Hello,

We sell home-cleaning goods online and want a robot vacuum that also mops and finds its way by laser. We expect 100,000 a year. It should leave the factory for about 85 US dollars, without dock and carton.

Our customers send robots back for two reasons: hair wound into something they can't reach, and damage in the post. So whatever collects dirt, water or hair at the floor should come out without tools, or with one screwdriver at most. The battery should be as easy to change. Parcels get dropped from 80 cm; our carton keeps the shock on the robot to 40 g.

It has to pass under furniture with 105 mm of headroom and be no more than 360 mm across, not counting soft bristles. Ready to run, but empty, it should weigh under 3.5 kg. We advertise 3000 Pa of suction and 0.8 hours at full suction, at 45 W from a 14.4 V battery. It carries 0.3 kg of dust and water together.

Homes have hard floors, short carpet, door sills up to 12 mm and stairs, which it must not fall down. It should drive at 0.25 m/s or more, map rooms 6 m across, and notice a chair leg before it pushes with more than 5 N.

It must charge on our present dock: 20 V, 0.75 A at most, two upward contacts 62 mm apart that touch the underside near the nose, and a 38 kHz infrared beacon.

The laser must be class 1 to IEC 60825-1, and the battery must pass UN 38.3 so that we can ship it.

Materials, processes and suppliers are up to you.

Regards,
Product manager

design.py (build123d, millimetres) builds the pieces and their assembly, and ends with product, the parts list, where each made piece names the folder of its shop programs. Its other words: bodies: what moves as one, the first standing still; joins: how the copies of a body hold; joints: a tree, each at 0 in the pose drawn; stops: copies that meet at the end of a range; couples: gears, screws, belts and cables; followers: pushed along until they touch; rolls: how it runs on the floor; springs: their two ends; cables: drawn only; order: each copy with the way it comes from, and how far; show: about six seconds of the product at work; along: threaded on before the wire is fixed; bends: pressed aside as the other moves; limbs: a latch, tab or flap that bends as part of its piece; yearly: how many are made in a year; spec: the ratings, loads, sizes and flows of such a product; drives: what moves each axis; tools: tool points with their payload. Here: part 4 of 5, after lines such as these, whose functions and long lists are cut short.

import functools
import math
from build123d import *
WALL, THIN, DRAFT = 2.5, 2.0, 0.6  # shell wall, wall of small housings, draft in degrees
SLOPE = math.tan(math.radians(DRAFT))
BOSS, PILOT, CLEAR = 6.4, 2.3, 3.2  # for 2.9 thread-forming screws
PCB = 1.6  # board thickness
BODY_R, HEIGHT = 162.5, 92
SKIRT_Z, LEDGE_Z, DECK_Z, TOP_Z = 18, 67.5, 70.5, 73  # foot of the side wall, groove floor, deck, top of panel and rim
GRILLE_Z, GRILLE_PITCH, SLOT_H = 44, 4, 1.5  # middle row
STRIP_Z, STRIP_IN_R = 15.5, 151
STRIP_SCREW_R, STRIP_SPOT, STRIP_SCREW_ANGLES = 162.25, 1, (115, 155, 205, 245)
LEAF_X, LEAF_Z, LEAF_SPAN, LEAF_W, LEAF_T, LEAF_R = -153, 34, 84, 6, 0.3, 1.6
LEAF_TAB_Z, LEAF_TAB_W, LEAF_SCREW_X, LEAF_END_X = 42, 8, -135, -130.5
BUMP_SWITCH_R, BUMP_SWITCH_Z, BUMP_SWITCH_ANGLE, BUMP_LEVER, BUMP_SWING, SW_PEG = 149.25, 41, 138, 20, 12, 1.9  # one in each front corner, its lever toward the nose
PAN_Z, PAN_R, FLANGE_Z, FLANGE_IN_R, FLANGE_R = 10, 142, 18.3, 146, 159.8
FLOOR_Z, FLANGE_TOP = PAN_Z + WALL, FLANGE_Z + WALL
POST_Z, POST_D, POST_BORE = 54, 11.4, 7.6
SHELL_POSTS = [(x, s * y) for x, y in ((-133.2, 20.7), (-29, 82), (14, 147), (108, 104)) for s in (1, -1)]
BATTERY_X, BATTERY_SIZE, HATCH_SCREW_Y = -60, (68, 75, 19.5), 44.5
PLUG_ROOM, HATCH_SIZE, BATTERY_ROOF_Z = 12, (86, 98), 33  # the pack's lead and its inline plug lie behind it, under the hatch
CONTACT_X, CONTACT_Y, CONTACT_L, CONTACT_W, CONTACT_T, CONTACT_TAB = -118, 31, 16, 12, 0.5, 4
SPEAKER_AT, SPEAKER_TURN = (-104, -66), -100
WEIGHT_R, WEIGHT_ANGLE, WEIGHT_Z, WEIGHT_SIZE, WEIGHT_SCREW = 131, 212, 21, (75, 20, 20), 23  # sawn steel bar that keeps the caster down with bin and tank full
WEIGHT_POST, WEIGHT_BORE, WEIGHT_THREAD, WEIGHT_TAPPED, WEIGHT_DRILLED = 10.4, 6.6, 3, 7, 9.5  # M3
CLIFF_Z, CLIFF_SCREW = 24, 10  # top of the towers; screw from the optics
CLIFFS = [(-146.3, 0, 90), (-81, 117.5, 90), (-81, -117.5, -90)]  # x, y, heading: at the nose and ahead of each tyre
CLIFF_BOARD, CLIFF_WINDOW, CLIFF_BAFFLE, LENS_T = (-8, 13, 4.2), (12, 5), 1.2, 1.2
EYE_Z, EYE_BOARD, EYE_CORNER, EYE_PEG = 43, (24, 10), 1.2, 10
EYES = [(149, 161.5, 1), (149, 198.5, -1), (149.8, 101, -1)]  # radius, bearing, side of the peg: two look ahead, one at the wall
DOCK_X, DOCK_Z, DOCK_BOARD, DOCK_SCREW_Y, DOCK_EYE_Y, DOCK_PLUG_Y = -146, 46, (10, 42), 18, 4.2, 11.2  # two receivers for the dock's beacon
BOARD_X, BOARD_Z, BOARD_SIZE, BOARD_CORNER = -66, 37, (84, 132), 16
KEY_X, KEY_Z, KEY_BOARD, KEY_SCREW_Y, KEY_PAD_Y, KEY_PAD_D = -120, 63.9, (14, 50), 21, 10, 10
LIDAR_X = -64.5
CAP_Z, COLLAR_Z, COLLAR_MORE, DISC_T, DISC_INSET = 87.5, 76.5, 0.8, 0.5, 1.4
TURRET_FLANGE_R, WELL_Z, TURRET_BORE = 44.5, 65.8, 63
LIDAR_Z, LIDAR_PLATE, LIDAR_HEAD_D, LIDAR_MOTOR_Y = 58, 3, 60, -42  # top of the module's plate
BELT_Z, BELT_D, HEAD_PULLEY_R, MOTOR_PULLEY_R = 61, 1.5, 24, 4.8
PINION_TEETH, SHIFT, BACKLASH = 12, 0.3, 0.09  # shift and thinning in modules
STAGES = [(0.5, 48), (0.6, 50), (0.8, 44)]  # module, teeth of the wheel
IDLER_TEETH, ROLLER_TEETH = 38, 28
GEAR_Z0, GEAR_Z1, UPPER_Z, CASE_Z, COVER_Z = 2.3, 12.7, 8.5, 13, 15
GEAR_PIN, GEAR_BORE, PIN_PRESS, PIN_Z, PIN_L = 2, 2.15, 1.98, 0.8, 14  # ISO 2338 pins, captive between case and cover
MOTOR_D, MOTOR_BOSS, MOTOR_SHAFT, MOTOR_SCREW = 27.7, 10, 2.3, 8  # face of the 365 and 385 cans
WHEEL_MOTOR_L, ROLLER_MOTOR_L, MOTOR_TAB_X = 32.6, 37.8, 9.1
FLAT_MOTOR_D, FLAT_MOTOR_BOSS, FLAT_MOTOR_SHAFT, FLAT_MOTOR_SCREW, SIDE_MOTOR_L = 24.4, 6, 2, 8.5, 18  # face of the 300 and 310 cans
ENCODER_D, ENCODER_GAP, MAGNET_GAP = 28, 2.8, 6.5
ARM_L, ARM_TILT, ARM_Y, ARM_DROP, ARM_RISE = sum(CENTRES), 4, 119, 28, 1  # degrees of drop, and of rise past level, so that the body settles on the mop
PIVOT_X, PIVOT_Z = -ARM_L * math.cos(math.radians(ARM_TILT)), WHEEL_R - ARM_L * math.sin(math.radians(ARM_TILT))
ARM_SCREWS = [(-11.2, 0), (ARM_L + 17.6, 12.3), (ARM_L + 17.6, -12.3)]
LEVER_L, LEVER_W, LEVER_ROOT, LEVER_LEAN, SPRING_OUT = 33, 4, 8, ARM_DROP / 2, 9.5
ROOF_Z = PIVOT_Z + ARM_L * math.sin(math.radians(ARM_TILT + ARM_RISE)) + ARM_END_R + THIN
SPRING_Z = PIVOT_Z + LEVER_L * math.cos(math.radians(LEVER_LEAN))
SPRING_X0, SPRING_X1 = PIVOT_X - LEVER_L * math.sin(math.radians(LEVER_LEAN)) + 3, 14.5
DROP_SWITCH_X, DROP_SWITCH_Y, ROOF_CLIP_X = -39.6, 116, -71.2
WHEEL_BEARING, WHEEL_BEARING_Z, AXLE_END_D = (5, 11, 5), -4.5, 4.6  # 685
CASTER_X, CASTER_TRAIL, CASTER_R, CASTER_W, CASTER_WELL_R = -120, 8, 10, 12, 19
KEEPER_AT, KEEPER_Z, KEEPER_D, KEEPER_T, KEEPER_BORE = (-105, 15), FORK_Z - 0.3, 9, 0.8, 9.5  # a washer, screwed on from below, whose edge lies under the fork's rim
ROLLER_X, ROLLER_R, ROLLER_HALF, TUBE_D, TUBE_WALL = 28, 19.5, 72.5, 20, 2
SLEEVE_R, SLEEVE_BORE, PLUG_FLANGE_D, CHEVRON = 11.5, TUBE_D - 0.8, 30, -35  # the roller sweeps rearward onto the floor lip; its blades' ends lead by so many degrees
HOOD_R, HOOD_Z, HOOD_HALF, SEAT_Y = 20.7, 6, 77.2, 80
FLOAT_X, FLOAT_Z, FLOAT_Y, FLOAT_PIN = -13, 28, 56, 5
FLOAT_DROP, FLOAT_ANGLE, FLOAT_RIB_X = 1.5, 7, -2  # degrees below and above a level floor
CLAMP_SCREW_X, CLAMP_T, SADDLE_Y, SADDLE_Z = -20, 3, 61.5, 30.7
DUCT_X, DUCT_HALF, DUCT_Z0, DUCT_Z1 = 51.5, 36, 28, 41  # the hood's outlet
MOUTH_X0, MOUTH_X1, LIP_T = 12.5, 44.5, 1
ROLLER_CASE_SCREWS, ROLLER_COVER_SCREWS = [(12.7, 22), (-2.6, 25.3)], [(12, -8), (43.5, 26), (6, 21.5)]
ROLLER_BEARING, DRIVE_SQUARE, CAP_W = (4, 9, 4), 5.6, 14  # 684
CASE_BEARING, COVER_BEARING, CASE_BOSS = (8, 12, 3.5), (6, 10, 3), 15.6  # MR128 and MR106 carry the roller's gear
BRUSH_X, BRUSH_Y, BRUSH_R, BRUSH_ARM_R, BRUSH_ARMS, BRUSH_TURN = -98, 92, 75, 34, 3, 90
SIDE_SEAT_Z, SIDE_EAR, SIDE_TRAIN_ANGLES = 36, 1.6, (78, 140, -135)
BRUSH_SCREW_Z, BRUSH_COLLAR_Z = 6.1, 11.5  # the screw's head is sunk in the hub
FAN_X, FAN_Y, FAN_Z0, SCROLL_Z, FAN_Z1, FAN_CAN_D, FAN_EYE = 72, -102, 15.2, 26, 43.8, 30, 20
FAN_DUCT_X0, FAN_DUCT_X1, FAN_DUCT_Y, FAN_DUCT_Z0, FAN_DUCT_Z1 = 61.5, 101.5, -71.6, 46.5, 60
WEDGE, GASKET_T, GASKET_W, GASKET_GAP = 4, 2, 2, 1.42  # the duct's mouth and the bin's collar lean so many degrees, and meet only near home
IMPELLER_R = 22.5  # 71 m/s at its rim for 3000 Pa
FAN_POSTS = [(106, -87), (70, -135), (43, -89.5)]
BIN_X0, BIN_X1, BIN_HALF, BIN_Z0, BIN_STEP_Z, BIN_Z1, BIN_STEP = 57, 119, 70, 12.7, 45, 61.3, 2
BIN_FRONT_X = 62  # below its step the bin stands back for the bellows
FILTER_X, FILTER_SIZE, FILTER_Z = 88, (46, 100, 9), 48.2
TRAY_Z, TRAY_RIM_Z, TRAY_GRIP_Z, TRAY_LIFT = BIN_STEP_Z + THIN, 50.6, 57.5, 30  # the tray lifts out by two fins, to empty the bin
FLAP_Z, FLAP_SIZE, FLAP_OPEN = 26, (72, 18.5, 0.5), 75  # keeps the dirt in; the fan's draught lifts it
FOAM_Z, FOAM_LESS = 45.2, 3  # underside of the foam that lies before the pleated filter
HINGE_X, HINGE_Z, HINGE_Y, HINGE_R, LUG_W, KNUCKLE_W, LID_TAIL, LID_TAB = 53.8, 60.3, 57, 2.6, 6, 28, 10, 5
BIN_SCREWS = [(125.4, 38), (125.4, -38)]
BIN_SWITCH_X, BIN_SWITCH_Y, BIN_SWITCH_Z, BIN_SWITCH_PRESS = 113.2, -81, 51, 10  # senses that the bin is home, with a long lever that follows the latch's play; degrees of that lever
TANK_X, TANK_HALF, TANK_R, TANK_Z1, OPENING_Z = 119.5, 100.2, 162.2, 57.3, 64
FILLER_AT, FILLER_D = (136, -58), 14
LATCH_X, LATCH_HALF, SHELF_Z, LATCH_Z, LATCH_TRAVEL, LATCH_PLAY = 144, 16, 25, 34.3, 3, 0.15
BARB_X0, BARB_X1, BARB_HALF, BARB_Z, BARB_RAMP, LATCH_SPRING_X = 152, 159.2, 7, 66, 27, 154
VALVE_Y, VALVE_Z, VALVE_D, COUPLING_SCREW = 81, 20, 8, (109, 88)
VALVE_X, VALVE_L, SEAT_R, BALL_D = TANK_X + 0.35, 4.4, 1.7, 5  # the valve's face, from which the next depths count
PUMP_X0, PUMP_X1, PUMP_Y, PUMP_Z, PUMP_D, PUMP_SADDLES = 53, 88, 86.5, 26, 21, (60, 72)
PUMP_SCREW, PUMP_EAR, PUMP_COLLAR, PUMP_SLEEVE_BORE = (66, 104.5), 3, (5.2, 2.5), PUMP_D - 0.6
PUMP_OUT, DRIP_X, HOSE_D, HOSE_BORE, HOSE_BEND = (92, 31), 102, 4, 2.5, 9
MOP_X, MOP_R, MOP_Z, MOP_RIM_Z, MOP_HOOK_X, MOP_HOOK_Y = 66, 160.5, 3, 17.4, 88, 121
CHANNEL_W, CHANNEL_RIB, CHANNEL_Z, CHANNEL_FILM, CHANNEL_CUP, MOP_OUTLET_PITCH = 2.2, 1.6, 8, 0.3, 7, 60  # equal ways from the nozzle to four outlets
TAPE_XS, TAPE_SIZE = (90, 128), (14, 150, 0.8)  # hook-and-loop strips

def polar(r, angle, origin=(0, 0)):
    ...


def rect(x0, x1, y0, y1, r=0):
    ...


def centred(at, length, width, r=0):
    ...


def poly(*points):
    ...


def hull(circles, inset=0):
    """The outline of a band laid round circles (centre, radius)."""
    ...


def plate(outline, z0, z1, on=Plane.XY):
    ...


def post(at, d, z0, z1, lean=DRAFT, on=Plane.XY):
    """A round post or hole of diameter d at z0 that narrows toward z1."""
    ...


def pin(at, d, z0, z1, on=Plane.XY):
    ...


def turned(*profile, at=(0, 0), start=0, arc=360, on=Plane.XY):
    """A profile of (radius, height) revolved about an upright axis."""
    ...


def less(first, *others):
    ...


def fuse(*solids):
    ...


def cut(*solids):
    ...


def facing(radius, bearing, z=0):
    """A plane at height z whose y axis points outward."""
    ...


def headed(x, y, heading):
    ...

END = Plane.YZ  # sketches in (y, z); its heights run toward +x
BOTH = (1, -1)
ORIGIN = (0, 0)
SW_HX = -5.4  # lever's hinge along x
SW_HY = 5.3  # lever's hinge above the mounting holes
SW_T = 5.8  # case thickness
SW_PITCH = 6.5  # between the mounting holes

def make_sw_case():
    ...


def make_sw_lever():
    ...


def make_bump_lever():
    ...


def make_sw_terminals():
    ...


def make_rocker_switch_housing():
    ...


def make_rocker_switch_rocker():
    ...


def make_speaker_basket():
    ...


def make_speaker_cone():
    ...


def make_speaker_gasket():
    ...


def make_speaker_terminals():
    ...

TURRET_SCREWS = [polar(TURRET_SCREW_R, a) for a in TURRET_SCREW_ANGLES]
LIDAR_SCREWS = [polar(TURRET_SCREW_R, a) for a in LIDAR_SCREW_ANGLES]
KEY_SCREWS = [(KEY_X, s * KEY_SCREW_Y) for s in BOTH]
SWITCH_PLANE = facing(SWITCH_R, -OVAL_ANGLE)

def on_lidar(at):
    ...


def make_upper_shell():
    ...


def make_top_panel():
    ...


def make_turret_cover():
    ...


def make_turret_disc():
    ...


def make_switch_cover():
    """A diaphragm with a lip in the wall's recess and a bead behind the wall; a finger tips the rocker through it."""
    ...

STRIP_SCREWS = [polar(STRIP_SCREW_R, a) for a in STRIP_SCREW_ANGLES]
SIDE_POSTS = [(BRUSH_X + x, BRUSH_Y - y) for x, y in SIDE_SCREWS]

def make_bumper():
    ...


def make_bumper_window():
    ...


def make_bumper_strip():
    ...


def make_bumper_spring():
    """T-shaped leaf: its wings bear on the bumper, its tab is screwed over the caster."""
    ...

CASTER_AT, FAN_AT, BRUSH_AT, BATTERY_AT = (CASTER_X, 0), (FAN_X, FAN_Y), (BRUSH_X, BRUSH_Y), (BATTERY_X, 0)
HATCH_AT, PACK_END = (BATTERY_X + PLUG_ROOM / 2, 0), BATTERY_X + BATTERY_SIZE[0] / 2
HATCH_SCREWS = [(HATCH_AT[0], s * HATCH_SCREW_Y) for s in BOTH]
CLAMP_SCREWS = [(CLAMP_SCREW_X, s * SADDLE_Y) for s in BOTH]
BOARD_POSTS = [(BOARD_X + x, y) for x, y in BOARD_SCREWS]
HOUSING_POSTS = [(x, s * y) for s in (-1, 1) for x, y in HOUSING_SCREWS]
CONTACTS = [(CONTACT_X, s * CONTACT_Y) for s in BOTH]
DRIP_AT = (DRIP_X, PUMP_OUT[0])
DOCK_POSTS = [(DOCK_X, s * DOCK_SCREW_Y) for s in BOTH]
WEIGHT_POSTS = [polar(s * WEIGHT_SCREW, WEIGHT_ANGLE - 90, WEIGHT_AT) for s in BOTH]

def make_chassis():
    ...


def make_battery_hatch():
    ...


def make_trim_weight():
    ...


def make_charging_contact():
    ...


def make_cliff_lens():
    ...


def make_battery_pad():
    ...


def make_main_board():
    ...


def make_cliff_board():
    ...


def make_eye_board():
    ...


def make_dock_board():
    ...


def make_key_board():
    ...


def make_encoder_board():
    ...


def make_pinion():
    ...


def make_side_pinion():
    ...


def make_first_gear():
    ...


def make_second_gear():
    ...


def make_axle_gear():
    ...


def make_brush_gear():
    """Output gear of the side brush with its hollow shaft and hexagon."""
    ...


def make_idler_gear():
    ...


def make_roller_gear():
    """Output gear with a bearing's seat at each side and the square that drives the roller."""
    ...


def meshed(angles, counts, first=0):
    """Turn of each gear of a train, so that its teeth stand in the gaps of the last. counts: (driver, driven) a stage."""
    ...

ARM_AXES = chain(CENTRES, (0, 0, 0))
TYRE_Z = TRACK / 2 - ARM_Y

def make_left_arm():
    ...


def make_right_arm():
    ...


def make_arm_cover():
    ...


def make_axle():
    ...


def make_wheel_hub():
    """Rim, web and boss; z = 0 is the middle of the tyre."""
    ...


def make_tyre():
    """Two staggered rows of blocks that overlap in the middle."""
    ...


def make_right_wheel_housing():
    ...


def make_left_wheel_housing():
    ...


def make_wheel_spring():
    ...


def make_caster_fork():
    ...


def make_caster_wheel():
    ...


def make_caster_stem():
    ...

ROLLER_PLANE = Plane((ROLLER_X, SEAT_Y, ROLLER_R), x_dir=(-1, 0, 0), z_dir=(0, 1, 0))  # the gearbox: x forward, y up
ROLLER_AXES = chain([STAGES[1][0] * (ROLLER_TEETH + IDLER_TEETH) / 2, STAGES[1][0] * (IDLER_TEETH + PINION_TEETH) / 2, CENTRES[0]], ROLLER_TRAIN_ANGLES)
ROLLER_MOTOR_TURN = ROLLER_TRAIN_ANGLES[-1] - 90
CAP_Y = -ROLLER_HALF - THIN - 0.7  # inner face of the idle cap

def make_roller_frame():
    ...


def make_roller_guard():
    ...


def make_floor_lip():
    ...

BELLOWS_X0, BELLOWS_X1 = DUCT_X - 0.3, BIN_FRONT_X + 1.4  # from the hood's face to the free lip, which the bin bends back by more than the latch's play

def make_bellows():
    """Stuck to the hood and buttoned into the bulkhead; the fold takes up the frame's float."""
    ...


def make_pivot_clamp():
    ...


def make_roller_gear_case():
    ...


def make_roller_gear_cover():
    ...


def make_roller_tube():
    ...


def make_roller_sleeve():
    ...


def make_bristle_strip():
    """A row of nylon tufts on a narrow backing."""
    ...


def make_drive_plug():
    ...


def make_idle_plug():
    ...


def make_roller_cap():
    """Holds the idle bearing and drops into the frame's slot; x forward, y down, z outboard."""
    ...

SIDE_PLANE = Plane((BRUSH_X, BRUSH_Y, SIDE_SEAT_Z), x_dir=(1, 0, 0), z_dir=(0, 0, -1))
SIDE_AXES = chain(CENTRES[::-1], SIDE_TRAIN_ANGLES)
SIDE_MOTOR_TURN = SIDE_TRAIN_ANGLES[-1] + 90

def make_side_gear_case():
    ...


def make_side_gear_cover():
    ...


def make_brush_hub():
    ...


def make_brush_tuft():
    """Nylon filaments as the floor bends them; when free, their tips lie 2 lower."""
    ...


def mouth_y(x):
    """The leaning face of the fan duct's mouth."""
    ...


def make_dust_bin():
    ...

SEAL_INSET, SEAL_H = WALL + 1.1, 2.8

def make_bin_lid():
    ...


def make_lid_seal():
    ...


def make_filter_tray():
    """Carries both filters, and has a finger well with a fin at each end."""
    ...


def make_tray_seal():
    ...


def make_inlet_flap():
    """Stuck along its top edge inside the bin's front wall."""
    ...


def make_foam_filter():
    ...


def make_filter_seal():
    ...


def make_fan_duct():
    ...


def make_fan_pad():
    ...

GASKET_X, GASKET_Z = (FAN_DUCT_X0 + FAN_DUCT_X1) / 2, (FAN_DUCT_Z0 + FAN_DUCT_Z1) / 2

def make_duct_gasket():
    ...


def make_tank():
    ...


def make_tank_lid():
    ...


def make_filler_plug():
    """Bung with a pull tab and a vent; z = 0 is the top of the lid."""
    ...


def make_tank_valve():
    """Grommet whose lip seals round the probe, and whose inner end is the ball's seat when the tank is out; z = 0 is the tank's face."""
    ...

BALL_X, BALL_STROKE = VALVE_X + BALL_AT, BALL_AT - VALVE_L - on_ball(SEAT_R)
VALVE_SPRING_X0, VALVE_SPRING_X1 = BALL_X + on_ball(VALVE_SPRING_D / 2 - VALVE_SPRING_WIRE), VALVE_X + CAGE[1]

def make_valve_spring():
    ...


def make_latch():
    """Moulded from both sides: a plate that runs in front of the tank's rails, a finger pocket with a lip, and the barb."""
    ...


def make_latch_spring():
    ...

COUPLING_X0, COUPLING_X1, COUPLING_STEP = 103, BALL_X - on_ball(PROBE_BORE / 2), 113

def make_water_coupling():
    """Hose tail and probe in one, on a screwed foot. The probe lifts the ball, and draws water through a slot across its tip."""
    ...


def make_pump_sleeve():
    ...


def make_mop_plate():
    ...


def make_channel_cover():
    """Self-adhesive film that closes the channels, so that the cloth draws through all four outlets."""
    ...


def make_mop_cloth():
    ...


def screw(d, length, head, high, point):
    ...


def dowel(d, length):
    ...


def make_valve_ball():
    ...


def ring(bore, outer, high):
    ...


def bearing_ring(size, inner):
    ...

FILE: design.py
def motor_can(d, length, boss, shaft, screw, thread, tabs=5):
    """Brushed motor: its face on z = 0, the can below."""
    with BuildPart() as p:
        Cylinder(d / 2, length * 0.85, align=(Align.CENTER, Align.CENTER, Align.MAX))
        fillet(p.faces().sort_by(Axis.Z)[-1].edges(), 0.9)
        fuse(pin(ORIGIN, d - 1, -1, -length), pin(ORIGIN, boss, 2 if boss > 8 else 1.2, -length - tabs / 2))
        fuse(*[plate(centred((0, s * MOTOR_TAB_X), 2.8, 0.4), -length, -length - tabs) for s in BOTH])
        cut(pin(ORIGIN, shaft + 0.04, 3, -length - tabs), *[pin((s * screw, 0), thread, 0, -6) for s in BOTH])
    return p.part


def motor_shaft(d, front, back):
    with BuildPart() as p:
        add(turned((0, -back), (d / 2, -back), (d / 2, front - 0.2), (d / 2 - 0.2, front), (0, front)))
    return p.part


def make_encoder_magnet():
    return ring(MOTOR_SHAFT - 0.05, 12, 2.5)


def make_battery():
    """Four 18650 cells side by side in a sleeve, with the protection board across their ends."""
    length, width, high = BATTERY_SIZE
    with BuildPart() as p:
        with BuildSketch(END):
            with Locations((0, high / 2)):
                with GridLocations((width - high) / 3, 0, 4, 1):
                    Circle(high / 2)
                Rectangle(width - high, high - 3)
        extrude(amount=length / 2, both=True)
    return p.part


def make_lidar_base():
    under, motor = LIDAR_Z - LIDAR_PLATE, (0, LIDAR_MOTOR_Y)
    with BuildPart() as p:
        add(plate(hull([(ORIGIN, 33), (motor, 14)]), under, LIDAR_Z))
        fuse(*[plate(hull([(at, 4.2), ((at[0] * 0.7, at[1] * 0.7), 7)]), under, LIDAR_Z) for at in LIDAR_SCREWS])
        fuse(pin(ORIGIN, 48, under - 5, under), pin(ORIGIN, 25, LIDAR_Z, LIDAR_Z + 9), plate(rect(20, 30, -6, 6), under - 4.5, under))  # coil and board, bearing spigot, socket
        cut(pin(motor, FLAT_MOTOR_BOSS + 0.1, under, LIDAR_Z), *[pin(at, CLEAR, under, LIDAR_Z) for at in LIDAR_SCREWS])
    return p.part


def pulley(radius, z0, z1):
    with BuildPart() as p:
        add(pin(ORIGIN, 2 * radius + 1, z0, z1))
        with Locations((0, 0, BELT_Z)):
            Torus(radius, BELT_D / 2, mode=Mode.SUBTRACT)
    return p.part


def make_lidar_head():
    top, beam = HEIGHT - DISC_T - THIN - 1, (COLLAR_Z + CAP_Z) / 2
    with BuildPart() as p:
        add(pin(ORIGIN, LIDAR_HEAD_D, WELL_Z + 2, top))
        fillet(p.faces().sort_by(Axis.Z)[-1].edges(), 1.5)
        fuse(pulley(HEAD_PULLEY_R, LIDAR_Z + 0.5, WELL_Z + 2))
        cut(pin(ORIGIN, 25.1, LIDAR_Z, LIDAR_Z + 9.1), plate(centred((0, beam), 32, 8.5, 3), -LIDAR_HEAD_D, -23, END))
        fuse(*[pin((y, beam), d, -24.5, -22, END) for y, d in ((-10, 5.5), (9, 7))])  # laser and receiver lens
    return p.part


def make_lidar_motor():
    return motor_can(FLAT_MOTOR_D, 12.3, FLAT_MOTOR_BOSS, FLAT_MOTOR_SHAFT, FLAT_MOTOR_SCREW, 2, 1.2)


def make_lidar_pulley():
    with BuildPart() as p:
        add(pulley(MOTOR_PULLEY_R, LIDAR_Z + 0.8, BELT_Z + 2))
        fuse(pin(ORIGIN, FLAT_MOTOR_SHAFT, LIDAR_Z - 12, BELT_Z))
    return p.part


def make_lidar_belt():
    path = hull([(ORIGIN, HEAD_PULLEY_R), ((0, LIDAR_MOTOR_Y), MOTOR_PULLEY_R)]).face().outer_wire()
    with BuildPart() as p:
        with BuildSketch(Plane(path @ 0, z_dir=path % 0)):
            Circle(BELT_D / 2)
        sweep(path=path)
    return p.part


def scroll(inset):
    with BuildSketch() as s:
        with Locations((-1.5, -1)):
            Circle(26.5 - inset)
        add(rect(-27.9 + inset, -11 - inset, -32 - inset, -1))
    return s.sketch


def make_fan_housing():
    with BuildPart() as p:
        add(plate(scroll(0), SCROLL_Z, FAN_Z1))
        fuse(pin(ORIGIN, FAN_CAN_D, FAN_Z0, SCROLL_Z), plate(centred((-FAN_CAN_D / 2, 0), 6, 4), FAN_Z0 + 1, SCROLL_Z))  # motor and driver, with the socket that clocks it
        cut(plate(scroll(1.5), SCROLL_Z + 1.5, FAN_Z1 - 1.5), pin(ORIGIN, FAN_EYE, FAN_Z1 - 2, FAN_Z1), pin(ORIGIN, 3.05, FAN_Z0 + 2, SCROLL_Z + 2))
    return p.part


def make_fan_impeller():
    z0, z1, r = SCROLL_Z + 2.2, FAN_Z1 - 2.2, IMPELLER_R
    with BuildPart() as p:
        add(turned((0, FAN_Z0 + 2.1), (1.5, FAN_Z0 + 2.1), (1.5, z0), (r, z0), (r, z0 + 1), (5, z0 + 1), (2, z0 + 6), (0, z0 + 6)))
        fuse(turned((FAN_EYE / 2, z1 - 1), (r, z1 - 1), (r, z1), (FAN_EYE / 2, z1)))
        fuse(*[plate(poly(polar(10, a), polar(16, a - 22), polar(r - 0.3, a - 38), polar(r - 0.3, a - 41), polar(16, a - 26), polar(10, a - 6)), z0 + 0.5, z1 - 0.5) for a in range(0, 360, 40)])
    return p.part


def make_pump():
    at, head = (PUMP_Y, PUMP_Z), PUMP_X1 - 12
    with BuildPart() as p:
        add(pin(at, PUMP_D, PUMP_X0, head, END))
        fuse(plate(centred(at, 22, 22, 4), head, PUMP_X1, END), *[plate(centred((PUMP_Y, PUMP_Z + s * 6), 2.4, 0.4), PUMP_X0 - 3, PUMP_X0, END) for s in BOTH])
        for port in ((VALVE_Y, VALVE_Z), PUMP_OUT):
            fuse(post(port, 3, PUMP_X1, PUMP_X1 + 5, 2, END))
            cut(pin(port, 1.2, PUMP_X1 - 4, PUMP_X1 + 5, END))
        cut(plate(hull([((VALVE_Y, VALVE_Z), 1.5), (PUMP_OUT, 1.5)]), PUMP_X1 - 6, PUMP_X1 - 3, END))  # the chamber between its valves
    return p.part


def hose(*points):
    with BuildPart() as p:
        with BuildLine() as path:
            FilletPolyline(*points, radius=HOSE_BEND) if len(points) > 2 else Line(*points)
        with BuildSketch(Plane(points[0], z_dir=(1, 0, 0))):
            Circle(HOSE_D / 2)
            Circle(HOSE_BORE / 2, mode=Mode.SUBTRACT)
        sweep(path=path.line)
    return p.part


def make_suction_hose():
    return hose((PUMP_X1 + 0.3, VALVE_Y, VALVE_Z), (COUPLING_X0 + 4.7, VALVE_Y, VALVE_Z))


def make_drip_hose():
    return hose((PUMP_X1 + 0.3, *PUMP_OUT), (DRIP_X, *PUMP_OUT), (*DRIP_AT, FLOOR_Z + 0.3))


def make_filter():
    """Pleated paper in a frame."""
    length, width, high = FILTER_SIZE
    folds = [(k * (width - 3) / 40 - (width - 3) / 2, 1 if k % 2 else high - 1.6) for k in range(41)]
    with BuildPart() as p:
        add(less(plate(centred(ORIGIN, length, width, 1.5), 0, high), plate(centred(ORIGIN, length - 4, width - 4), 0, high)))
        fuse(plate(poly(*folds, *[(y, z + 0.9) for y, z in folds[::-1]]), 1 - length / 2, length / 2 - 1, END))
    return p.part


def make_tape():
    with BuildPart() as p:
        Box(*TAPE_SIZE, align=(Align.CENTER, Align.CENTER, Align.MIN))
    return p.part


def make_key_pad():
    with BuildPart() as p:
        Cylinder(KEY_PAD_D / 2, DECK_Z - WALL - KEY_Z + 0.9, align=(Align.CENTER, Align.CENTER, Align.MIN))
    return p.part


# ---------------------------------------------------------------- Places
FLIP = Rot(180, 0, 0)
ARM_PLANES = {s: Plane((PIVOT_X, s * ARM_Y, PIVOT_Z), x_dir=(math.cos(math.radians(ARM_TILT)), 0, math.sin(math.radians(ARM_TILT))), z_dir=(0, s, 0)) for s in (-1, 1)}
ARMS = [plane.location for plane in ARM_PLANES.values()]  # left, right
ROLLER_BOX, SIDE_BOX = ROLLER_PLANE.location, SIDE_PLANE.location
WHEEL_COUNTS = [(PINION_TEETH, z) for _, z in STAGES]
ROLLER_COUNTS = [WHEEL_COUNTS[0], (PINION_TEETH, IDLER_TEETH), (IDLER_TEETH, ROLLER_TEETH)]


def train(base, axes, counts):
    """Places of a train's gears from the motor's pinion to the output, turned into mesh."""
    angles = [math.degrees(math.atan2(b[1] - a[1], b[0] - a[0])) for a, b in zip(axes, axes[1:])]
    return [base * Pos(*at, 0) * Rot(0, 0, turn) for at, turn in zip(axes, meshed(angles, counts))]


WHEEL_TRAINS = [train(arm, ARM_AXES, WHEEL_COUNTS) for arm in ARMS]
ROLLER_TRAIN = train(ROLLER_BOX, ROLLER_AXES[::-1], ROLLER_COUNTS)
SIDE_TRAIN = train(SIDE_BOX, SIDE_AXES[::-1], WHEEL_COUNTS)
WHEEL_MOTORS = [arm * Rot(0, 0, 90) for arm in ARMS]
ROLLER_MOTOR = ROLLER_BOX * Pos(*ROLLER_AXES[3], 0) * Rot(0, 0, ROLLER_MOTOR_TURN)
SIDE_MOTOR = SIDE_BOX * Pos(*SIDE_AXES[3], 0) * Rot(0, 0, SIDE_MOTOR_TURN)
ROLLER = ROLLER_TRAIN[3] * Pos(0, 0, -SEAT_Y)
BRUSH = SIDE_TRAIN[3] * Pos(0, 0, SIDE_SEAT_Z) * FLIP * Rot(0, 0, BRUSH_TURN)
IDLE_END = Plane((ROLLER_X, CAP_Y, ROLLER_R), x_dir=(-1, 0, 0), z_dir=(0, -1, 0)).location
CASTER = Pos(CASTER_X, 0, 0)
CASTER_AXLE = CASTER * Pos(CASTER_TRAIL, 0, CASTER_R) * Rot(90, 0, 0)
LIDAR, FAN = Pos(LIDAR_X, 0, 0), Pos(FAN_X, FAN_Y, 0)
ENCODERS = [arm * Pos(0, 0, -WHEEL_MOTOR_L - ENCODER_GAP) * Rot(0, 0, turn) * FLIP for arm, turn in zip(ARMS, (180, 0))]  # sockets up
SWITCHES = [Pos(DROP_SWITCH_X, -DROP_SWITCH_Y, ROOF_Z + SW_T) * Rot(0, 0, -90) * FLIP, Pos(DROP_SWITCH_X, DROP_SWITCH_Y, ROOF_Z) * Rot(0, 0, 90),
            Pos(BIN_SWITCH_X, BIN_SWITCH_Y, BIN_SWITCH_Z) * Rot(0, 0, -90)]  # left and right drop, bin

BUMP_SWITCHES = [facing(BUMP_SWITCH_R, -BUMP_SWITCH_ANGLE, BUMP_SWITCH_Z).location, facing(BUMP_SWITCH_R, BUMP_SWITCH_ANGLE, BUMP_SWITCH_Z + SW_T).location * Rot(0, 180, 0)]  # left, right
DROP_SWITCHES, BIN_SWITCH = SWITCHES[:-1], SWITCHES[-1]
BIN_LEVER = BIN_SWITCH * Pos(SW_HX, SW_HY, 0) * Rot(0, 0, -BIN_SWITCH_PRESS) * Pos(-SW_HX, -SW_HY, 0)
POWER_SWITCH = SWITCH_PLANE.location * Pos(0, 0, GRILLE_Z) * Rot(-90, 0, 0) * Rot(0, 0, 180)
SPEAKER = Pos(*SPEAKER_AT, FLOOR_Z) * Rot(0, 0, SPEAKER_TURN) * FLIP
CLIFF_PLACES = [headed(*at).location for at in CLIFFS]
EYE_PLACES = [facing(r, bearing, EYE_Z).location for r, bearing, _ in EYES]
KEY_PLACE = Pos(KEY_X, 0, KEY_Z) * FLIP
FLAP = Pos(BIN_FRONT_X + THIN + SLOPE * (TRAY_Z - FLAP_Z), 0, FLAP_Z) * Rot(0, -DRAFT, 0) * END.location
GASKET = Pos(GASKET_X, mouth_y(GASKET_X), GASKET_Z) * Rot(0, 0, -WEDGE) * Rot(DRAFT - 90, 0, 0)
CASE_SEAT, COVER_SEAT = ROLLER_BOX * Pos(0, 0, THIN - CASE_BEARING[2]), ROLLER_BOX * Pos(0, 0, CASE_Z)
WASHER_Z = PUMP_Z - PUMP_EAR / 2 + PUMP_COLLAR[1]


def down(places, z):
    return [Pos(*at, z) for at in places]


def up(places, z):
    return [Pos(*at, z) * FLIP for at in places]


# Screws by what they hold
LONG_SCREWS = {"shell": up(SHELL_POSTS, POST_Z - WALL)}
BIG_SCREWS = {
    "housing": down(HOUSING_POSTS, PIVOT_Z + WALL), "board": down(BOARD_POSTS, BOARD_Z + PCB), "side": down(SIDE_POSTS, SIDE_SEAT_Z - CASE_Z + SIDE_EAR), "duct": down(FAN_POSTS, FAN_DUCT_Z0 + WALL),
    "clamp": down(CLAMP_SCREWS, SADDLE_Z + CLAMP_T), "coupling": down([COUPLING_SCREW], VALVE_Z + 1.5), "pump": down([PUMP_SCREW], WASHER_Z + 0.5), "leaf": down([(LEAF_SCREW_X, 0)], LEAF_TAB_Z + LEAF_T), "lidar": up(map(on_lidar, LIDAR_SCREWS), LIDAR_Z - LIDAR_PLATE)}
COVER_SCREWS = {
    "left cover": [ARMS[0] * Pos(*at, COVER_Z) for at in ARM_SCREWS], "right cover": [ARMS[1] * Pos(*at, COVER_Z) for at in ARM_SCREWS], "roller cover": [ROLLER_BOX * Pos(*at, COVER_Z) for at in ROLLER_COVER_SCREWS]}
SMALL_SCREWS = {
    "cliff": [place * Pos(CLIFF_SCREW, 0, CLIFF_Z + PCB) for place in CLIFF_PLACES], "eye": [place * Pos(0, 0, PCB) for place in EYE_PLACES], "keys": up(KEY_SCREWS, KEY_Z - PCB),
    "dock": down(DOCK_POSTS, DOCK_Z + PCB), "turret": down(map(on_lidar, TURRET_SCREWS), WELL_Z + THIN), "hatch": up(HATCH_SCREWS, PAN_Z), "bin": down(BIN_SCREWS, BIN_Z1), "strip": up(STRIP_SCREWS, STRIP_Z + STRIP_SPOT),
    "brush": up([BRUSH_AT], BRUSH_SCREW_Z), "roller case": [ROLLER_BOX * Pos(*at, THIN) for at in ROLLER_CASE_SCREWS],
    "caster": up([KEEPER_AT], KEEPER_Z - KEEPER_T)}
SWITCH_SCREWS = {f"switch {k}": [Pos((place * Pos(-SW_PITCH / 2, 0, SW_T / 2)).position) * Pos(0, 0, SW_T / 2)] for k, place in enumerate(SWITCHES + BUMP_SWITCHES, 1)}
# The motors' screws have a patch of thread-locker, which is not drawn
MOTOR_SCREWS = {name: [motor * Pos(s * MOTOR_SCREW, 0, THIN) for s in BOTH] for name, motor in zip(("left motor", "right motor", "roller motor"), (*WHEEL_MOTORS, ROLLER_MOTOR))}
FLAT_MOTOR_SCREWS = {"side motor": [SIDE_MOTOR * Pos(s * FLAT_MOTOR_SCREW, 0, THIN) for s in BOTH]}
SCREW_KINDS = {"Shell screw": LONG_SCREWS, "Screw": BIG_SCREWS, "Cover screw": COVER_SCREWS, "Small screw": SMALL_SCREWS, "Switch screw": SWITCH_SCREWS, "Motor screw": MOTOR_SCREWS, "Side motor screw": FLAT_MOTOR_SCREWS,
               "Weight screw": {"weight": up(WEIGHT_POSTS, WEIGHT_Z - WALL)}}


def spread(kind, part):
    return [place * part for places in SCREW_KINDS[kind].values() for place in places]


def copies(places, part):
    return [place * part for place in places]


def screws(*holds):
    """Names of the screws that hold these things."""
    named = [(hold, f"{kind}-{k + 1}") for kind, groups in SCREW_KINDS.items() for k, hold in enumerate(h for h, places in groups.items() for _ in places)]
    return [name for hold, name in named if hold in holds]


if __name__ == "__main__":
    bare = Location()
    trains = [*WHEEL_TRAINS, ROLLER_TRAIN, SIDE_TRAIN]
    assembly = Compound(children=[
        bare * make_chassis(),  # Chassis-1
        bare * make_upper_shell(),  # Upper shell-1
        bare * make_top_panel(),  # Top panel-1
        LIDAR * make_turret_cover(),  # Turret cover-1
        LIDAR * Pos(0, 0, HEIGHT - DISC_T) * make_turret_disc(),  # Turret disc-1
        bare * make_switch_cover(),  # Switch cover-1
        bare * make_bumper(),  # Bumper-1
        bare * make_bumper_window(),  # Bumper window-1
        bare * make_bumper_strip(),  # Bumper strip-1
        bare * make_bumper_spring(),  # Bumper spring-1
        Pos(*HATCH_AT, PAN_Z) * make_battery_hatch(),  # Battery hatch-1
        Pos(*BATTERY_AT, PAN_Z + THIN) * make_battery(),  # Battery-1
        Pos(*BATTERY_AT, BATTERY_ROOF_Z - 2) * make_battery_pad(),  # Battery pad-1
        *copies(down(CONTACTS, PAN_Z - CONTACT_T), make_charging_contact()),  # Charging contact
        facing(WEIGHT_R, WEIGHT_ANGLE, WEIGHT_Z).location * make_trim_weight(),  # Trim weight-1
        ARMS[0] * make_left_arm(),  # Left arm-1
        ARMS[1] * make_right_arm(),  # Right arm-1
        *copies(ARMS, make_arm_cover()),  # Arm cover
        bare * make_left_wheel_housing(),  # Left wheel housing-1
        bare * make_right_wheel_housing(),  # Right wheel housing-1
        *copies(WHEEL_MOTORS, motor_can(MOTOR_D, WHEEL_MOTOR_L, MOTOR_BOSS, MOTOR_SHAFT, MOTOR_SCREW, 2.5)),  # Wheel motor
        *copies(WHEEL_MOTORS, motor_shaft(MOTOR_SHAFT, 12, WHEEL_MOTOR_L + MAGNET_GAP + 2.5)),  # Wheel motor shaft
        *copies([motor * Pos(0, 0, -WHEEL_MOTOR_L - MAGNET_GAP - 2.5) for motor in WHEEL_MOTORS], make_encoder_magnet()),  # Encoder magnet
        *copies(ENCODERS, make_encoder_board()),  # Encoder board
        *copies([t[0] for t in trains[:3]], make_pinion()),  # Pinion
        SIDE_TRAIN[0] * make_side_pinion(),  # Side pinion-1
        *copies([t[1] for t in trains], make_first_gear()),  # First gear
        *copies([t[2] for t in (*WHEEL_TRAINS, SIDE_TRAIN)], make_second_gear()),  # Second gear
        *copies([t[3] for t in WHEEL_TRAINS], make_axle_gear()),  # Axle gear
        *copies([place * Pos(0, 0, PIN_Z) for t in trains for place in t[1:3]], dowel(GEAR_PIN, PIN_L)),  # Gear pin
        *copies([t[3] for t in WHEEL_TRAINS], make_axle()),  # Axle
        *copies([t[3] * Pos(0, 0, WHEEL_BEARING_Z) for t in WHEEL_TRAINS], bearing_ring(WHEEL_BEARING, True)),  # Wheel bearing inner
        *copies([t[3] * Pos(0, 0, WHEEL_BEARING_Z) for t in WHEEL_TRAINS], bearing_ring(WHEEL_BEARING, False)),  # Wheel bearing outer
        *copies([t[3] * Pos(0, 0, TYRE_Z) for t in WHEEL_TRAINS], make_wheel_hub()),  # Wheel hub
        *copies([t[3] * Pos(0, 0, TYRE_Z) for t in WHEEL_TRAINS], make_tyre()),  # Tyre
        *copies([Pos(SPRING_X0, s * (ARM_Y + SPRING_OUT), SPRING_Z) * Rot(0, 90, 0) for s in ARM_PLANES], make_wheel_spring()),  # Wheel spring
        *copies(DROP_SWITCHES, make_sw_case()),  # Microswitch
        *copies(DROP_SWITCHES, make_sw_lever()),  # Microswitch lever
        *copies(DROP_SWITCHES, make_sw_terminals()),  # Microswitch terminals
        BIN_SWITCH * make_sw_case(),  # Bin switch-1
        BIN_LEVER * make_bump_lever(),  # Bin lever-1
        BIN_SWITCH * make_sw_terminals(),  # Bin terminals-1
        *copies(BUMP_SWITCHES, make_sw_case()),  # Bump switch
        *copies(BUMP_SWITCHES, make_bump_lever()),  # Bump lever
        *copies(BUMP_SWITCHES, make_sw_terminals()),  # Bump terminals
        CASTER * make_caster_fork(),  # Caster fork-1
        CASTER * make_caster_stem(),  # Caster stem-1
        Pos(*KEEPER_AT, KEEPER_Z - KEEPER_T) * ring(CLEAR, KEEPER_D, KEEPER_T),  # Caster washer-1
        CASTER_AXLE * make_caster_wheel(),  # Caster wheel-1
        CASTER_AXLE * Pos(0, 0, -8) * dowel(3, 16),  # Caster pin-1
        bare * make_roller_frame(),  # Roller frame-1
        bare * make_roller_guard(),  # Roller guard-1
        END.location * Pos(0, (HOOD_Z + 0.3) / 2, MOUTH_X1 - LIP_T) * make_floor_lip(),  # Floor lip-1
        END.location * Pos(0, (DUCT_Z0 + DUCT_Z1) / 2, BELLOWS_X0) * make_bellows(),  # Bellows-1
        *copies(down(CLAMP_SCREWS, SADDLE_Z), make_pivot_clamp()),  # Pivot clamp
        ROLLER_BOX * make_roller_gear_case(),  # Roller gear case-1
        ROLLER_BOX * make_roller_gear_cover(),  # Roller gear cover-1
        ROLLER_MOTOR * motor_can(MOTOR_D, ROLLER_MOTOR_L, MOTOR_BOSS, MOTOR_SHAFT, MOTOR_SCREW, 2.5),  # Roller motor-1
        ROLLER_MOTOR * motor_shaft(MOTOR_SHAFT, 12, ROLLER_MOTOR_L + 2),  # Roller motor shaft-1
        ROLLER_TRAIN[2] * make_idler_gear(),  # Idler gear-1
        ROLLER_TRAIN[3] * make_roller_gear(),  # Roller gear-1
        CASE_SEAT * bearing_ring(CASE_BEARING, True),  # Case bearing inner-1
        CASE_SEAT * bearing_ring(CASE_BEARING, False),  # Case bearing outer-1
        COVER_SEAT * bearing_ring(COVER_BEARING, True),  # Cover bearing inner-1
        COVER_SEAT * bearing_ring(COVER_BEARING, False),  # Cover bearing outer-1
        ROLLER * make_roller_tube(),  # Roller tube-1
        ROLLER * make_roller_sleeve(),  # Roller sleeve-1
        *copies([ROLLER * Rot(0, 0, a - CHEVRON / 2) for a in (90, 270)], make_bristle_strip()),  # Bristle strip
        ROLLER * Pos(0, 0, ROLLER_HALF) * make_drive_plug(),  # Drive plug-1
        ROLLER * FLIP * Pos(0, 0, ROLLER_HALF) * make_idle_plug(),  # Idle plug-1
        IDLE_END * make_roller_cap(),  # Roller cap-1
        IDLE_END * Pos(0, 0, 0.5) * bearing_ring(ROLLER_BEARING, True),  # Roller bearing inner-1
        IDLE_END * Pos(0, 0, 0.5) * bearing_ring(ROLLER_BEARING, False),  # Roller bearing outer-1
        SIDE_BOX * make_side_gear_case(),  # Side gear case-1
        SIDE_BOX * make_side_gear_cover(),  # Side gear cover-1
        SIDE_MOTOR * motor_can(FLAT_MOTOR_D, SIDE_MOTOR_L, FLAT_MOTOR_BOSS, FLAT_MOTOR_SHAFT, FLAT_MOTOR_SCREW, 2, 2.5),  # Side motor-1
        SIDE_MOTOR * motor_shaft(FLAT_MOTOR_SHAFT, 8, SIDE_MOTOR_L),  # Side motor shaft-1
        SIDE_TRAIN[3] * make_brush_gear(),  # Brush gear-1
        BRUSH * make_brush_hub(),  # Brush hub-1
        *copies([BRUSH * Rot(0, 0, 360 * k / BRUSH_ARMS) for k in range(BRUSH_ARMS)], make_brush_tuft()),  # Brush tuft
        LIDAR * make_lidar_base(),  # Lidar base-1
        LIDAR * Rot(0, 0, 25) * make_lidar_head(),  # Lidar head-1
        LIDAR * Pos(0, LIDAR_MOTOR_Y, LIDAR_Z - LIDAR_PLATE) * make_lidar_motor(),  # Lidar motor-1
        LIDAR * Pos(0, LIDAR_MOTOR_Y, 0) * make_lidar_pulley(),  # Lidar pulley-1
        LIDAR * Pos(0, 0, BELT_Z) * make_lidar_belt(),  # Lidar belt-1
        FAN * make_fan_housing(),  # Fan-1
        FAN * make_fan_impeller(),  # Fan impeller-1
        *copies(down([FAN_AT], FLOOR_Z) + down([FAN_AT], FAN_DUCT_Z0 - 4), make_fan_pad()),  # Fan pad
        bare * make_fan_duct(),  # Fan duct-1
        GASKET * make_duct_gasket(),  # Duct gasket-1
        bare * make_dust_bin(),  # Dust bin-1
        FLAP * make_inlet_flap(),  # Inlet flap-1
        bare * make_bin_lid(),  # Bin lid-1
        Pos(0, 0, BIN_Z1 - SEAL_H + 0.3) * make_lid_seal(),  # Lid seal-1
        *copies([Pos(HINGE_X, s * (HINGE_Y + LUG_W), HINGE_Z) * Rot(s * 90, 0, 0) for s in BOTH], ring(GEAR_PIN - 0.8, GEAR_PIN, 2 * LUG_W)),  # Hinge pin
        bare * make_filter_tray(),  # Filter tray-1
        Pos(0, 0, FILTER_Z) * make_tray_seal(),  # Tray seal-1
        Pos(FILTER_X, 0, FOAM_Z) * make_foam_filter(),  # Foam filter-1
        Pos(FILTER_X, 0, FILTER_Z) * make_filter(),  # Filter-1
        Pos(FILTER_X, 0, FILTER_Z + 0.2) * make_filter_seal(),  # Filter seal-1
        bare * make_tank(),  # Tank-1
        bare * make_tank_lid(),  # Tank lid-1
        Pos(*FILLER_AT, TANK_Z1 + THIN) * make_filler_plug(),  # Filler plug-1
        END.location * Pos(VALVE_Y, VALVE_Z, VALVE_X) * make_tank_valve(),  # Tank valve-1
        Pos(BALL_X, VALVE_Y, VALVE_Z) * make_valve_ball(),  # Valve ball-1
        END.location * Pos(VALVE_Y, VALVE_Z, VALVE_SPRING_X0) * make_valve_spring(),  # Valve spring-1
        bare * make_latch(),  # Latch-1
        Pos(LATCH_SPRING_X, 0, SHELF_Z) * make_latch_spring(),  # Latch spring-1
        bare * make_water_coupling(),  # Water coupling-1
        bare * make_pump(),  # Pump-1
        bare * make_pump_sleeve(),  # Pump sleeve-1
        Pos(*PUMP_SCREW, WASHER_Z) * ring(CLEAR, 7, 0.5),  # Pump washer-1
        bare * make_suction_hose(),  # Suction hose-1
        bare * make_drip_hose(),  # Drip hose-1
        bare * make_mop_plate(),  # Mop plate-1
        Pos(0, 0, CHANNEL_Z) * make_channel_cover(),  # Channel cover-1
        *copies(down([(x, 0) for x in TAPE_XS], MOP_Z), make_tape()),  # Mop tape
        bare * make_mop_cloth(),  # Mop cloth-1
        Pos(BOARD_X, 0, BOARD_Z) * make_main_board(),  # Main board-1
        *copies([place * Pos(0, 0, CLIFF_Z + PCB) * FLIP for place in CLIFF_PLACES], make_cliff_board()),  # Cliff board
        *copies([place * Pos(0, 0, FLANGE_TOP - LENS_T) for place in CLIFF_PLACES], make_cliff_lens()),  # Cliff lens
        *copies(EYE_PLACES, make_eye_board()),  # Eye board
        Pos(DOCK_X, 0, DOCK_Z) * make_dock_board(),  # Dock board-1
        KEY_PLACE * make_key_board(),  # Key board-1
        *copies(down([(KEY_X, s * KEY_PAD_Y) for s in BOTH], KEY_Z), make_key_pad()),  # Key pad
        POWER_SWITCH * make_rocker_switch_housing(),  # Power switch-1
        POWER_SWITCH * make_rocker_switch_rocker(),  # Power rocker-1
        SPEAKER * make_speaker_basket(),  # Speaker-1
        SPEAKER * make_speaker_cone(),  # Speaker cone-1
        SPEAKER * make_speaker_gasket(),  # Speaker gasket-1
        SPEAKER * make_speaker_terminals(),  # Speaker terminals-1
        *spread("Shell screw", screw(2.9, 13, 5.5, 2.4, 2.3)),  # Shell screw
        *spread("Screw", screw(2.9, 9.5, 5.5, 2.4, 2.3)),  # Screw
        *spread("Cover screw", screw(2.2, 9.5, 4.2, 1.8, 1.8)),  # Cover screw
        *spread("Small screw", screw(2.2, 6.5, 4.2, 1.8, 1.8)),  # Small screw
        *spread("Switch screw", screw(1.9, 9.5, 3.6, 1.58, 1.5)),  # Switch screw
        *spread("Motor screw", screw(2.5, 5, 5, 2.1, 0.4)),  # Motor screw
        *spread("Side motor screw", screw(2, 4, 4, 1.6, 0.3)),  # Side motor screw
        *spread("Weight screw", screw(WEIGHT_THREAD, 8, 5.6, 2.4, 0.4)),  # Weight screw
    ])


# ---------------------------------------------------------------- The product
def made(name, material, finish, **more):
    return {name: {"folder": name.lower().replace(" ", "_"), "material": material, "finish": finish, **more}}


def family(material, finish, *names):
    return {k: v for name in names for k, v in made(name, material, finish).items()}


def unit(bought, **parts):
    """parts: name = (material, finish, grams)"""
    return {name.replace("_", " "): {"bought": bought, "material": m, "finish": f, "grams": g} for name, (m, f, g) in parts.items()}


def face_threads(at, d, pitch):
    return [{"male": False, "d": d, "pitch": pitch, "from": [s * at, 0, 0], "to": [s * at, 0, -3.5]} for s in BOTH]


def point(place, *at):
    return [round(v, 4) for v in (place * Pos(*at)).position] if at else point(place, 0, 0, 0)


def way(place, *direction):
    return [round(a - b, 6) for a, b in zip((place * Pos(*direction)).position, place.position)]


def hinge(name, on, place, **more):
    return {"name": name, "type": "hinge", "on": on, "moves": name, "at": point(place), "axis": way(place, 0, 0, 1), **more}


def numbered(name, *numbers):
    return [f"{name}-{k}" for k in numbers]


def put(names, source=None, travel=None, **more):
    return {"put": [names] if isinstance(names, str) else list(names), **({"from": list(source), "travel": travel} if source else {}), **more}


BLACK, GLOSS, IVORY = "#1b1b1d plastic", "#141416 plastic", "#eee9dc plastic"
pieces = {
    **family("ABS", BLACK, "Chassis", "Bumper strip", "Battery hatch", "Left arm", "Right arm", "Left wheel housing", "Right wheel housing", "Wheel hub", "Roller frame", "Roller guard", "Pivot clamp",
             "Roller tube", "Drive plug", "Idle plug", "Roller cap", "Brush hub", "Fan duct", "Filter tray", "Tank", "Tank lid", "Mop plate"),
    **family("PC-ABS", "#232325 plastic", "Upper shell", "Bumper"), **family("ABS", GLOSS, "Turret cover"), **family("PC", "#3f4146 plastic", "Top panel"), **family("ABS", "#9a9ca2 plastic", "Bin lid"),
    **family("PC", "#0b0808 plastic", "Bumper window"), **family("PC", "clear", "Dust bin", "Cliff lens"),
    **family("acetal (POM)", IVORY, "Pinion", "Side pinion", "Second gear", "Idler gear", "Water coupling"),
    **family("acetal (POM)", BLACK, "Arm cover", "Roller gear case", "Roller gear cover", "Side gear case", "Side gear cover", "Caster wheel", "Latch"),
    **family("PA6", IVORY, "First gear", "Axle gear", "Brush gear", "Roller gear"), **family("PA6", BLACK, "Caster fork"),
    **family("TPE", "#55565c rubber", "Tyre"), **family("TPE", "#2a2a2c rubber", "Switch cover"), **family("rubber EPDM", "grey rubber", "Roller sleeve", "Bellows", "Floor lip", "Inlet flap"),
    **family("silicone", "grey rubber", "Filler plug", "Tank valve", "Pump sleeve"), **family("foam", "dark grey foam", "Battery pad", "Fan pad", "Duct gasket", "Foam filter", "Filter seal", "Lid seal", "Tray seal"),
    **made("Trim weight", "mild steel S235", "zinc steel"), **made("Channel cover", "PET", "clear"),
    **made("Turret disc", "aluminium 5052-H32", "#3e3f43 anodised aluminium"), **made("Bumper spring", "stainless spring steel 301", "stainless steel", flexible=True),
    **made("Charging contact", "brass C260", "nickel", set=True), **family("cold-heading steel C10C", "nickel", "Axle", "Caster stem"), **family("spring steel", "steel", "Wheel spring"),
    **family("stainless steel 304", "stainless steel", "Latch spring", "Valve spring"), **made("Mop cloth", "fabric", "#7fb4d6 fabric"), **family("FR4", "green", "Main board", "Cliff board", "Eye board", "Dock board", "Key board", "Encoder board"),
    **unit("brushed DC motor 365 with knurled front shaft and rear shaft, 12 V, 6500 rpm, 0.005 N m, stall 0.022 N m 1.5 A", Wheel_motor=("steel", "zinc steel", 62), Wheel_motor_shaft=("steel", "steel", 1.7)),
    **unit("brushed DC motor RS-385 with knurled shaft, 12 V, 12000 rpm, 0.008 N m 1 A, stall 0.03 N m 3.5 A", Roller_motor=("steel", "zinc steel", 75), Roller_motor_shaft=("steel", "steel", 1.7)),
    **unit("brushed DC motor 310 with knurled shaft, 12 V, 8500 rpm, 0.0008 N m, stall 0.004 N m 0.4 A", Side_motor=("steel", "zinc steel", 28), Side_motor_shaft=("steel", "steel", 0.6)),
    **unit("8-pole encoder magnet 12 x 2.3 x 2.5, rubber-bonded ferrite", Encoder_magnet=("ferrite", "dark grey", 1.1)),

    **unit("360 degree triangulation lidar module 5 V 2 W, 8 m, class 1 laser, with motor and belt", Lidar_base=("ABS", BLACK, 78), Lidar_head=("ABS", GLOSS, 78), Lidar_motor=("steel", "zinc steel", 22), Lidar_pulley=("acetal", IVORY, 1), Lidar_belt=("rubber", "black rubber", 0.4)),
    **unit("brushless motor with blower fan and driver, 14.4 V 25 W, 3000 Pa, 30000 rpm", Fan=("PBT-GF30", BLACK, 118), Fan_impeller=("PBT-GF30", IVORY, 12)),
    **unit("Li-ion battery pack 4S1P 18650, 14.4 V 2600 mAh, with protection board and thermistor, on a lead with a plug", Battery=("lithium cells", "#2f6fd0 plastic", 195)),
    **unit("diaphragm water pump 12 V 1.5 W, 60 ml/min", Pump=("steel", "zinc steel", 38)),
    **unit("silicone hose 2.5 x 4, 21 long", Suction_hose=("silicone", "white rubber", 0.2)), **unit("silicone hose 2.5 x 4, 30 long", Drip_hose=("silicone", "white rubber", 0.3)),
    **unit("pleated HEPA filter 100 x 46 x 9", Filter=("PET fleece", "white", 10)), **unit("hook-and-loop tape 14 wide, self-adhesive hooks", Mop_tape=("nylon fabric", "black fabric", 1)),
    **unit("nylon strip brush, 8 high", Bristle_strip=("nylon bristles", "#d8d8dc plastic", 2)), **unit("bundle of nylon brush filament 0.2, 60 long", Brush_tuft=("nylon bristles", "#9296a4 plastic", 0.3)),
    **unit("coiled spring pin ISO 8750 2 x 12", Hinge_pin=("stainless steel 301", "stainless steel", 0.2)), **unit("axle pin 3 x 16, knurled at one end", Caster_pin=("stainless steel 304", "stainless steel", 0.9)),
    **unit("conductive foam touch pad 10 x 5", Key_pad=("foam", "grey foam", 0.1)), **unit("stainless steel ball 5, AISI 316", Valve_ball=("stainless steel 316", "stainless steel", 0.52)),
    **unit("large washer ISO 7093-1 M3, 3.2 x 9 x 0.8, stainless steel", Caster_washer=("stainless steel 304", "stainless steel", 0.35)),
    **unit("subminiature microswitch with lever, 13 x 6, 3 A, PCB", Microswitch=("pbt", "black plastic", 0.45), Microswitch_lever=("stainless steel 301", "stainless steel", 0.1), Microswitch_terminals=("brass", "silver-plated", 0.066)),
    **unit("subminiature microswitch with 20 mm lever, 13 x 6, 3 A, PCB", Bump_switch=("pbt", "black plastic", 0.45), Bump_lever=("stainless steel 301", "stainless steel", 0.18), Bump_terminals=("brass", "silver-plated", 0.066),
           Bin_switch=("pbt", "black plastic", 0.45), Bin_lever=("stainless steel 301", "stainless steel", 0.18), Bin_terminals=("brass", "silver-plated", 0.066)),
    **unit("shielded ball bearing MR128-2Z, 8 x 12 x 3.5", Case_bearing_inner=("bearing steel 100Cr6", "steel", 0.4), Case_bearing_outer=("bearing steel 100Cr6", "steel", 0.6)),
    **unit("shielded ball bearing MR106-2Z, 6 x 10 x 3", Cover_bearing_inner=("bearing steel 100Cr6", "steel", 0.3), Cover_bearing_outer=("bearing steel 100Cr6", "steel", 0.4)),
    **unit("rectangular rocker switch 15 x 10.5, cut-out 13.5 x 8.5, 1-pole, 3 A", Power_switch=("pa66", "black plastic", 1.4), Power_rocker=("pa66", "black plastic", 0.5)),
    **unit("small loudspeaker 28 x 5, 8 ohm, 0.5 W", Speaker=("zinc steel", "zinc steel", 5.2), Speaker_cone=("paper or polyester film", "black", 0.16), Speaker_gasket=("grey board", "grey", 0.08), Speaker_terminals=("epoxy board with solder pads", "green", 0.03)),
    **{name: {"bought": size} for name, size in {
        "Shell screw": "TAPPING 2.9x13", "Screw": "TAPPING 2.9x9.5", "Cover screw": "TAPPING 2.2x9.5", "Small screw": "TAPPING 2.2x6.5", "Motor screw": "ISO7045 M2.5x5", "Side motor screw": "ISO7045 M2x4",
        "Switch screw": "TAPPING 1.9x9.5", "Pump washer": "ISO7089 M3", "Gear pin": "ISO2338 2x14", "Weight screw": "ISO7045 M3x8",
        "Wheel bearing inner": "BEARING 685", "Wheel bearing outer": "BEARING 685", "Roller bearing inner": "BEARING 684", "Roller bearing outer": "BEARING 684"}.items()}}
pieces["Wheel motor"]["threads"] = pieces["Roller motor"]["threads"] = face_threads(MOTOR_SCREW, 2.5, 0.45)
pieces["Side motor"]["threads"] = face_threads(FLAT_MOTOR_SCREW, 2, 0.4)
pieces["Trim weight"]["threads"] = [{"male": False, "d": WEIGHT_THREAD, "pitch": 0.5, "from": [s * WEIGHT_SCREW, 0, 0], "to": [s * WEIGHT_SCREW, 0, WEIGHT_TAPPED]} for s in BOTH]
for soft in ("Speaker cone", "Bristle strip", "Brush tuft", "Bellows"):
    pieces[soft]["flexible"] = True
for soft in ("Suction hose", "Drip hose"):
    pieces[soft]["tube"] = HOSE_D

X, Y, Z = (1, 0, 0), (0, 1, 0), (0, 0, 1)
FRONT, LEFT, BELOW = (-1, 0, 0), (0, -1, 0), (0, 0, -1)
bodies, joins, joints, couples, stops, springs, followers, drives, wheel_steps = {"body": ["Chassis-1"]}, [], [], [], [], [], [], [], []


def geared(on, places, counts, names, gears):
    """Hinges and meshes of a train; the last name is the driven axis, and the rest follow it."""
    joints.extend(hinge(name, on, place) for name, place in zip(names, places))
    for k in (2, 1, 0):
        couples.append({"follows": names[k], "drive": names[k + 1], "ratio": -counts[k][1] / counts[k][0], "between": [gears[k], gears[k + 1]]})


def microswitch(k, name, presser, pressed=0):
    """k counts the wheels' switches, which have a short lever, then the bin's and the bumper's."""
    if k <= len(DROP_SWITCHES):
        parts, swing = [f"Microswitch{part}-{k}" for part in ("", " lever", " terminals")], 10.5
    else:
        kind, copy = ("Bin", 1) if k == len(SWITCHES) else ("Bump", k - len(SWITCHES))
        parts, swing = [f"{kind} {part}-{copy}" for part in ("switch", "lever", "terminals")], BUMP_SWING
    bodies[name] = [parts[1]]
    joints.append(hinge(name, "body", (SWITCHES + BUMP_SWITCHES)[k - 1] * Pos(SW_HX, SW_HY, SW_T / 2) * FLIP, range=[-pressed, swing - pressed]))
    followers.append({"joint": name, "between": [parts[1], presser], "toward": -1})
    return [put(parts, Z, 12), put(screws(f"switch {k}"), Z, 15)]


for k, (s, hand) in enumerate(((-1, "left"), (1, "right")), 1):
    arm, housing, out, inward = f"{hand.title()} arm-1", f"{hand.title()} wheel housing-1", (0, s, 0), (0, -s, 0)
    n = lambda *names: [f"{name}-{k}" for name in names]
    pins, names = numbered("Gear pin", 2 * k - 1, 2 * k), [f"{hand} {part}" for part in ("rotor", "first gear", "second gear", "wheel")]
    bodies[f"{hand} arm"] = [arm, *n("Arm cover", "Wheel motor", "Encoder board", "Wheel bearing outer"), *pins, *screws(f"{hand} cover", f"{hand} motor")]
    bodies.update(zip(names, (n("Wheel motor shaft", "Pinion", "Encoder magnet"), n("First gear"), n("Second gear"), n("Axle", "Axle gear", "Wheel bearing inner", "Wheel hub", "Tyre"))))
    joins += [[a, b, "press"] for a in pins for b in (arm, *n("Arm cover"))] + [[*n("Wheel bearing outer"), arm, "press"]] + [[*n("Encoder board", "Wheel motor"), "solder"], [*n("Tyre", "Wheel hub"), "overmould"]]
    joins += [[*n(a, b), "press"] for a, b in (("Pinion", "Wheel motor shaft"), ("Encoder magnet", "Wheel motor shaft"), ("Axle gear", "Axle"), ("Wheel hub", "Axle"), ("Wheel bearing inner", "Axle"))]
    joints.append({"name": f"{hand} arm", "type": "hinge", "on": "body", "moves": f"{hand} arm", "at": point(ARMS[k - 1]), "axis": Y, "range": [-ARM_RISE, ARM_DROP], "lifted": True})
    stops += [{"joint": f"{hand} arm", "at": at, "between": [arm, housing]} for at in (-ARM_RISE, ARM_DROP)]
    geared(f"{hand} arm", WHEEL_TRAINS[k - 1], WHEEL_COUNTS, names, n("Pinion", "First gear", "Second gear", "Axle gear"))
    springs.append({"copy": f"Wheel spring-{k}", "from": [f"{hand} arm", [SPRING_X0, s * (ARM_Y + SPRING_OUT), SPRING_Z]], "to": ["body", [SPRING_X1, s * (ARM_Y + SPRING_OUT), SPRING_Z]]})
    drives.append({"joint": f"{hand} wheel", "by": n("Wheel motor", "Wheel motor shaft"), "rated": 0.22, "peak": 0.65, "speed": 520})  # peak at the bridge's 1 A
    wheel_steps += [
        {"group": f"{hand} tyre", "steps": [put(n("Wheel hub")), put(n("Tyre"), in_place="poured")]},
        {"group": f"{hand} drive", "steps": [
            put(arm), put(pins, out, 20), put(n("Wheel bearing outer", "Wheel bearing inner"), out, 25), put(n("Wheel motor", "Wheel motor shaft"), inward, 40), put(screws(f"{hand} motor"), out, 20), put(n("Pinion"), out, 20),
            put(n("Encoder board"), inward, 15), put(n("Encoder magnet"), inward, 15), put(n("Axle"), out, 35), put(n("Axle gear"), out, 20), put(n("First gear"), out, 20), put(n("Second gear"), out, 20),
            put(n("Arm cover"), out, 15), put(screws(f"{hand} cover"), out, 15), put(f"@{hand} tyre", inward, 25)]},
        put(f"@{hand} drive", Z, 80), put(housing, Z, 50), put(screws("housing")[3 * k - 3:3 * k], Z, 40), *microswitch(k, f"{hand} drop switch", arm), put(n("Wheel spring"), Z, 15)]

# Roller
roller_names = ["roller rotor", "roller first gear", "roller idler", "roller"]
bodies["roller frame"] = ["Roller frame-1", "Roller guard-1", "Floor lip-1", "Roller gear case-1", "Roller gear cover-1", "Roller motor-1", "Roller cap-1", "Roller bearing outer-1", "Case bearing outer-1", "Cover bearing outer-1",
                          *numbered("Gear pin", 5, 6), *screws("roller cover", "roller case", "roller motor")]
bodies.update(zip(roller_names, (["Roller motor shaft-1", "Pinion-3"], ["First gear-3"], ["Idler gear-1"],
                                 ["Roller tube-1", "Roller gear-1", "Roller sleeve-1", "Bristle strip-1", "Bristle strip-2", "Drive plug-1", "Idle plug-1", "Roller bearing inner-1", "Case bearing inner-1", "Cover bearing inner-1"])))
joints.append({"name": "roller frame", "type": "hinge", "on": "body", "moves": "roller frame", "at": [FLOAT_X, 0, FLOAT_Z], "axis": LEFT, "range": [-FLOAT_DROP, FLOAT_ANGLE], "lifted": True, "holds_by": "load"})  # the floor carries it
stops += [{"joint": "roller frame", "at": -FLOAT_DROP, "between": ["Roller frame-1", "Chassis-1"]}, {"joint": "roller frame", "at": FLOAT_ANGLE, "between": ["Roller frame-1", "Upper shell-1"]}]
geared("roller frame", ROLLER_TRAIN, ROLLER_COUNTS, roller_names, ["Pinion-3", "First gear-3", "Idler gear-1", "Roller gear-1"])
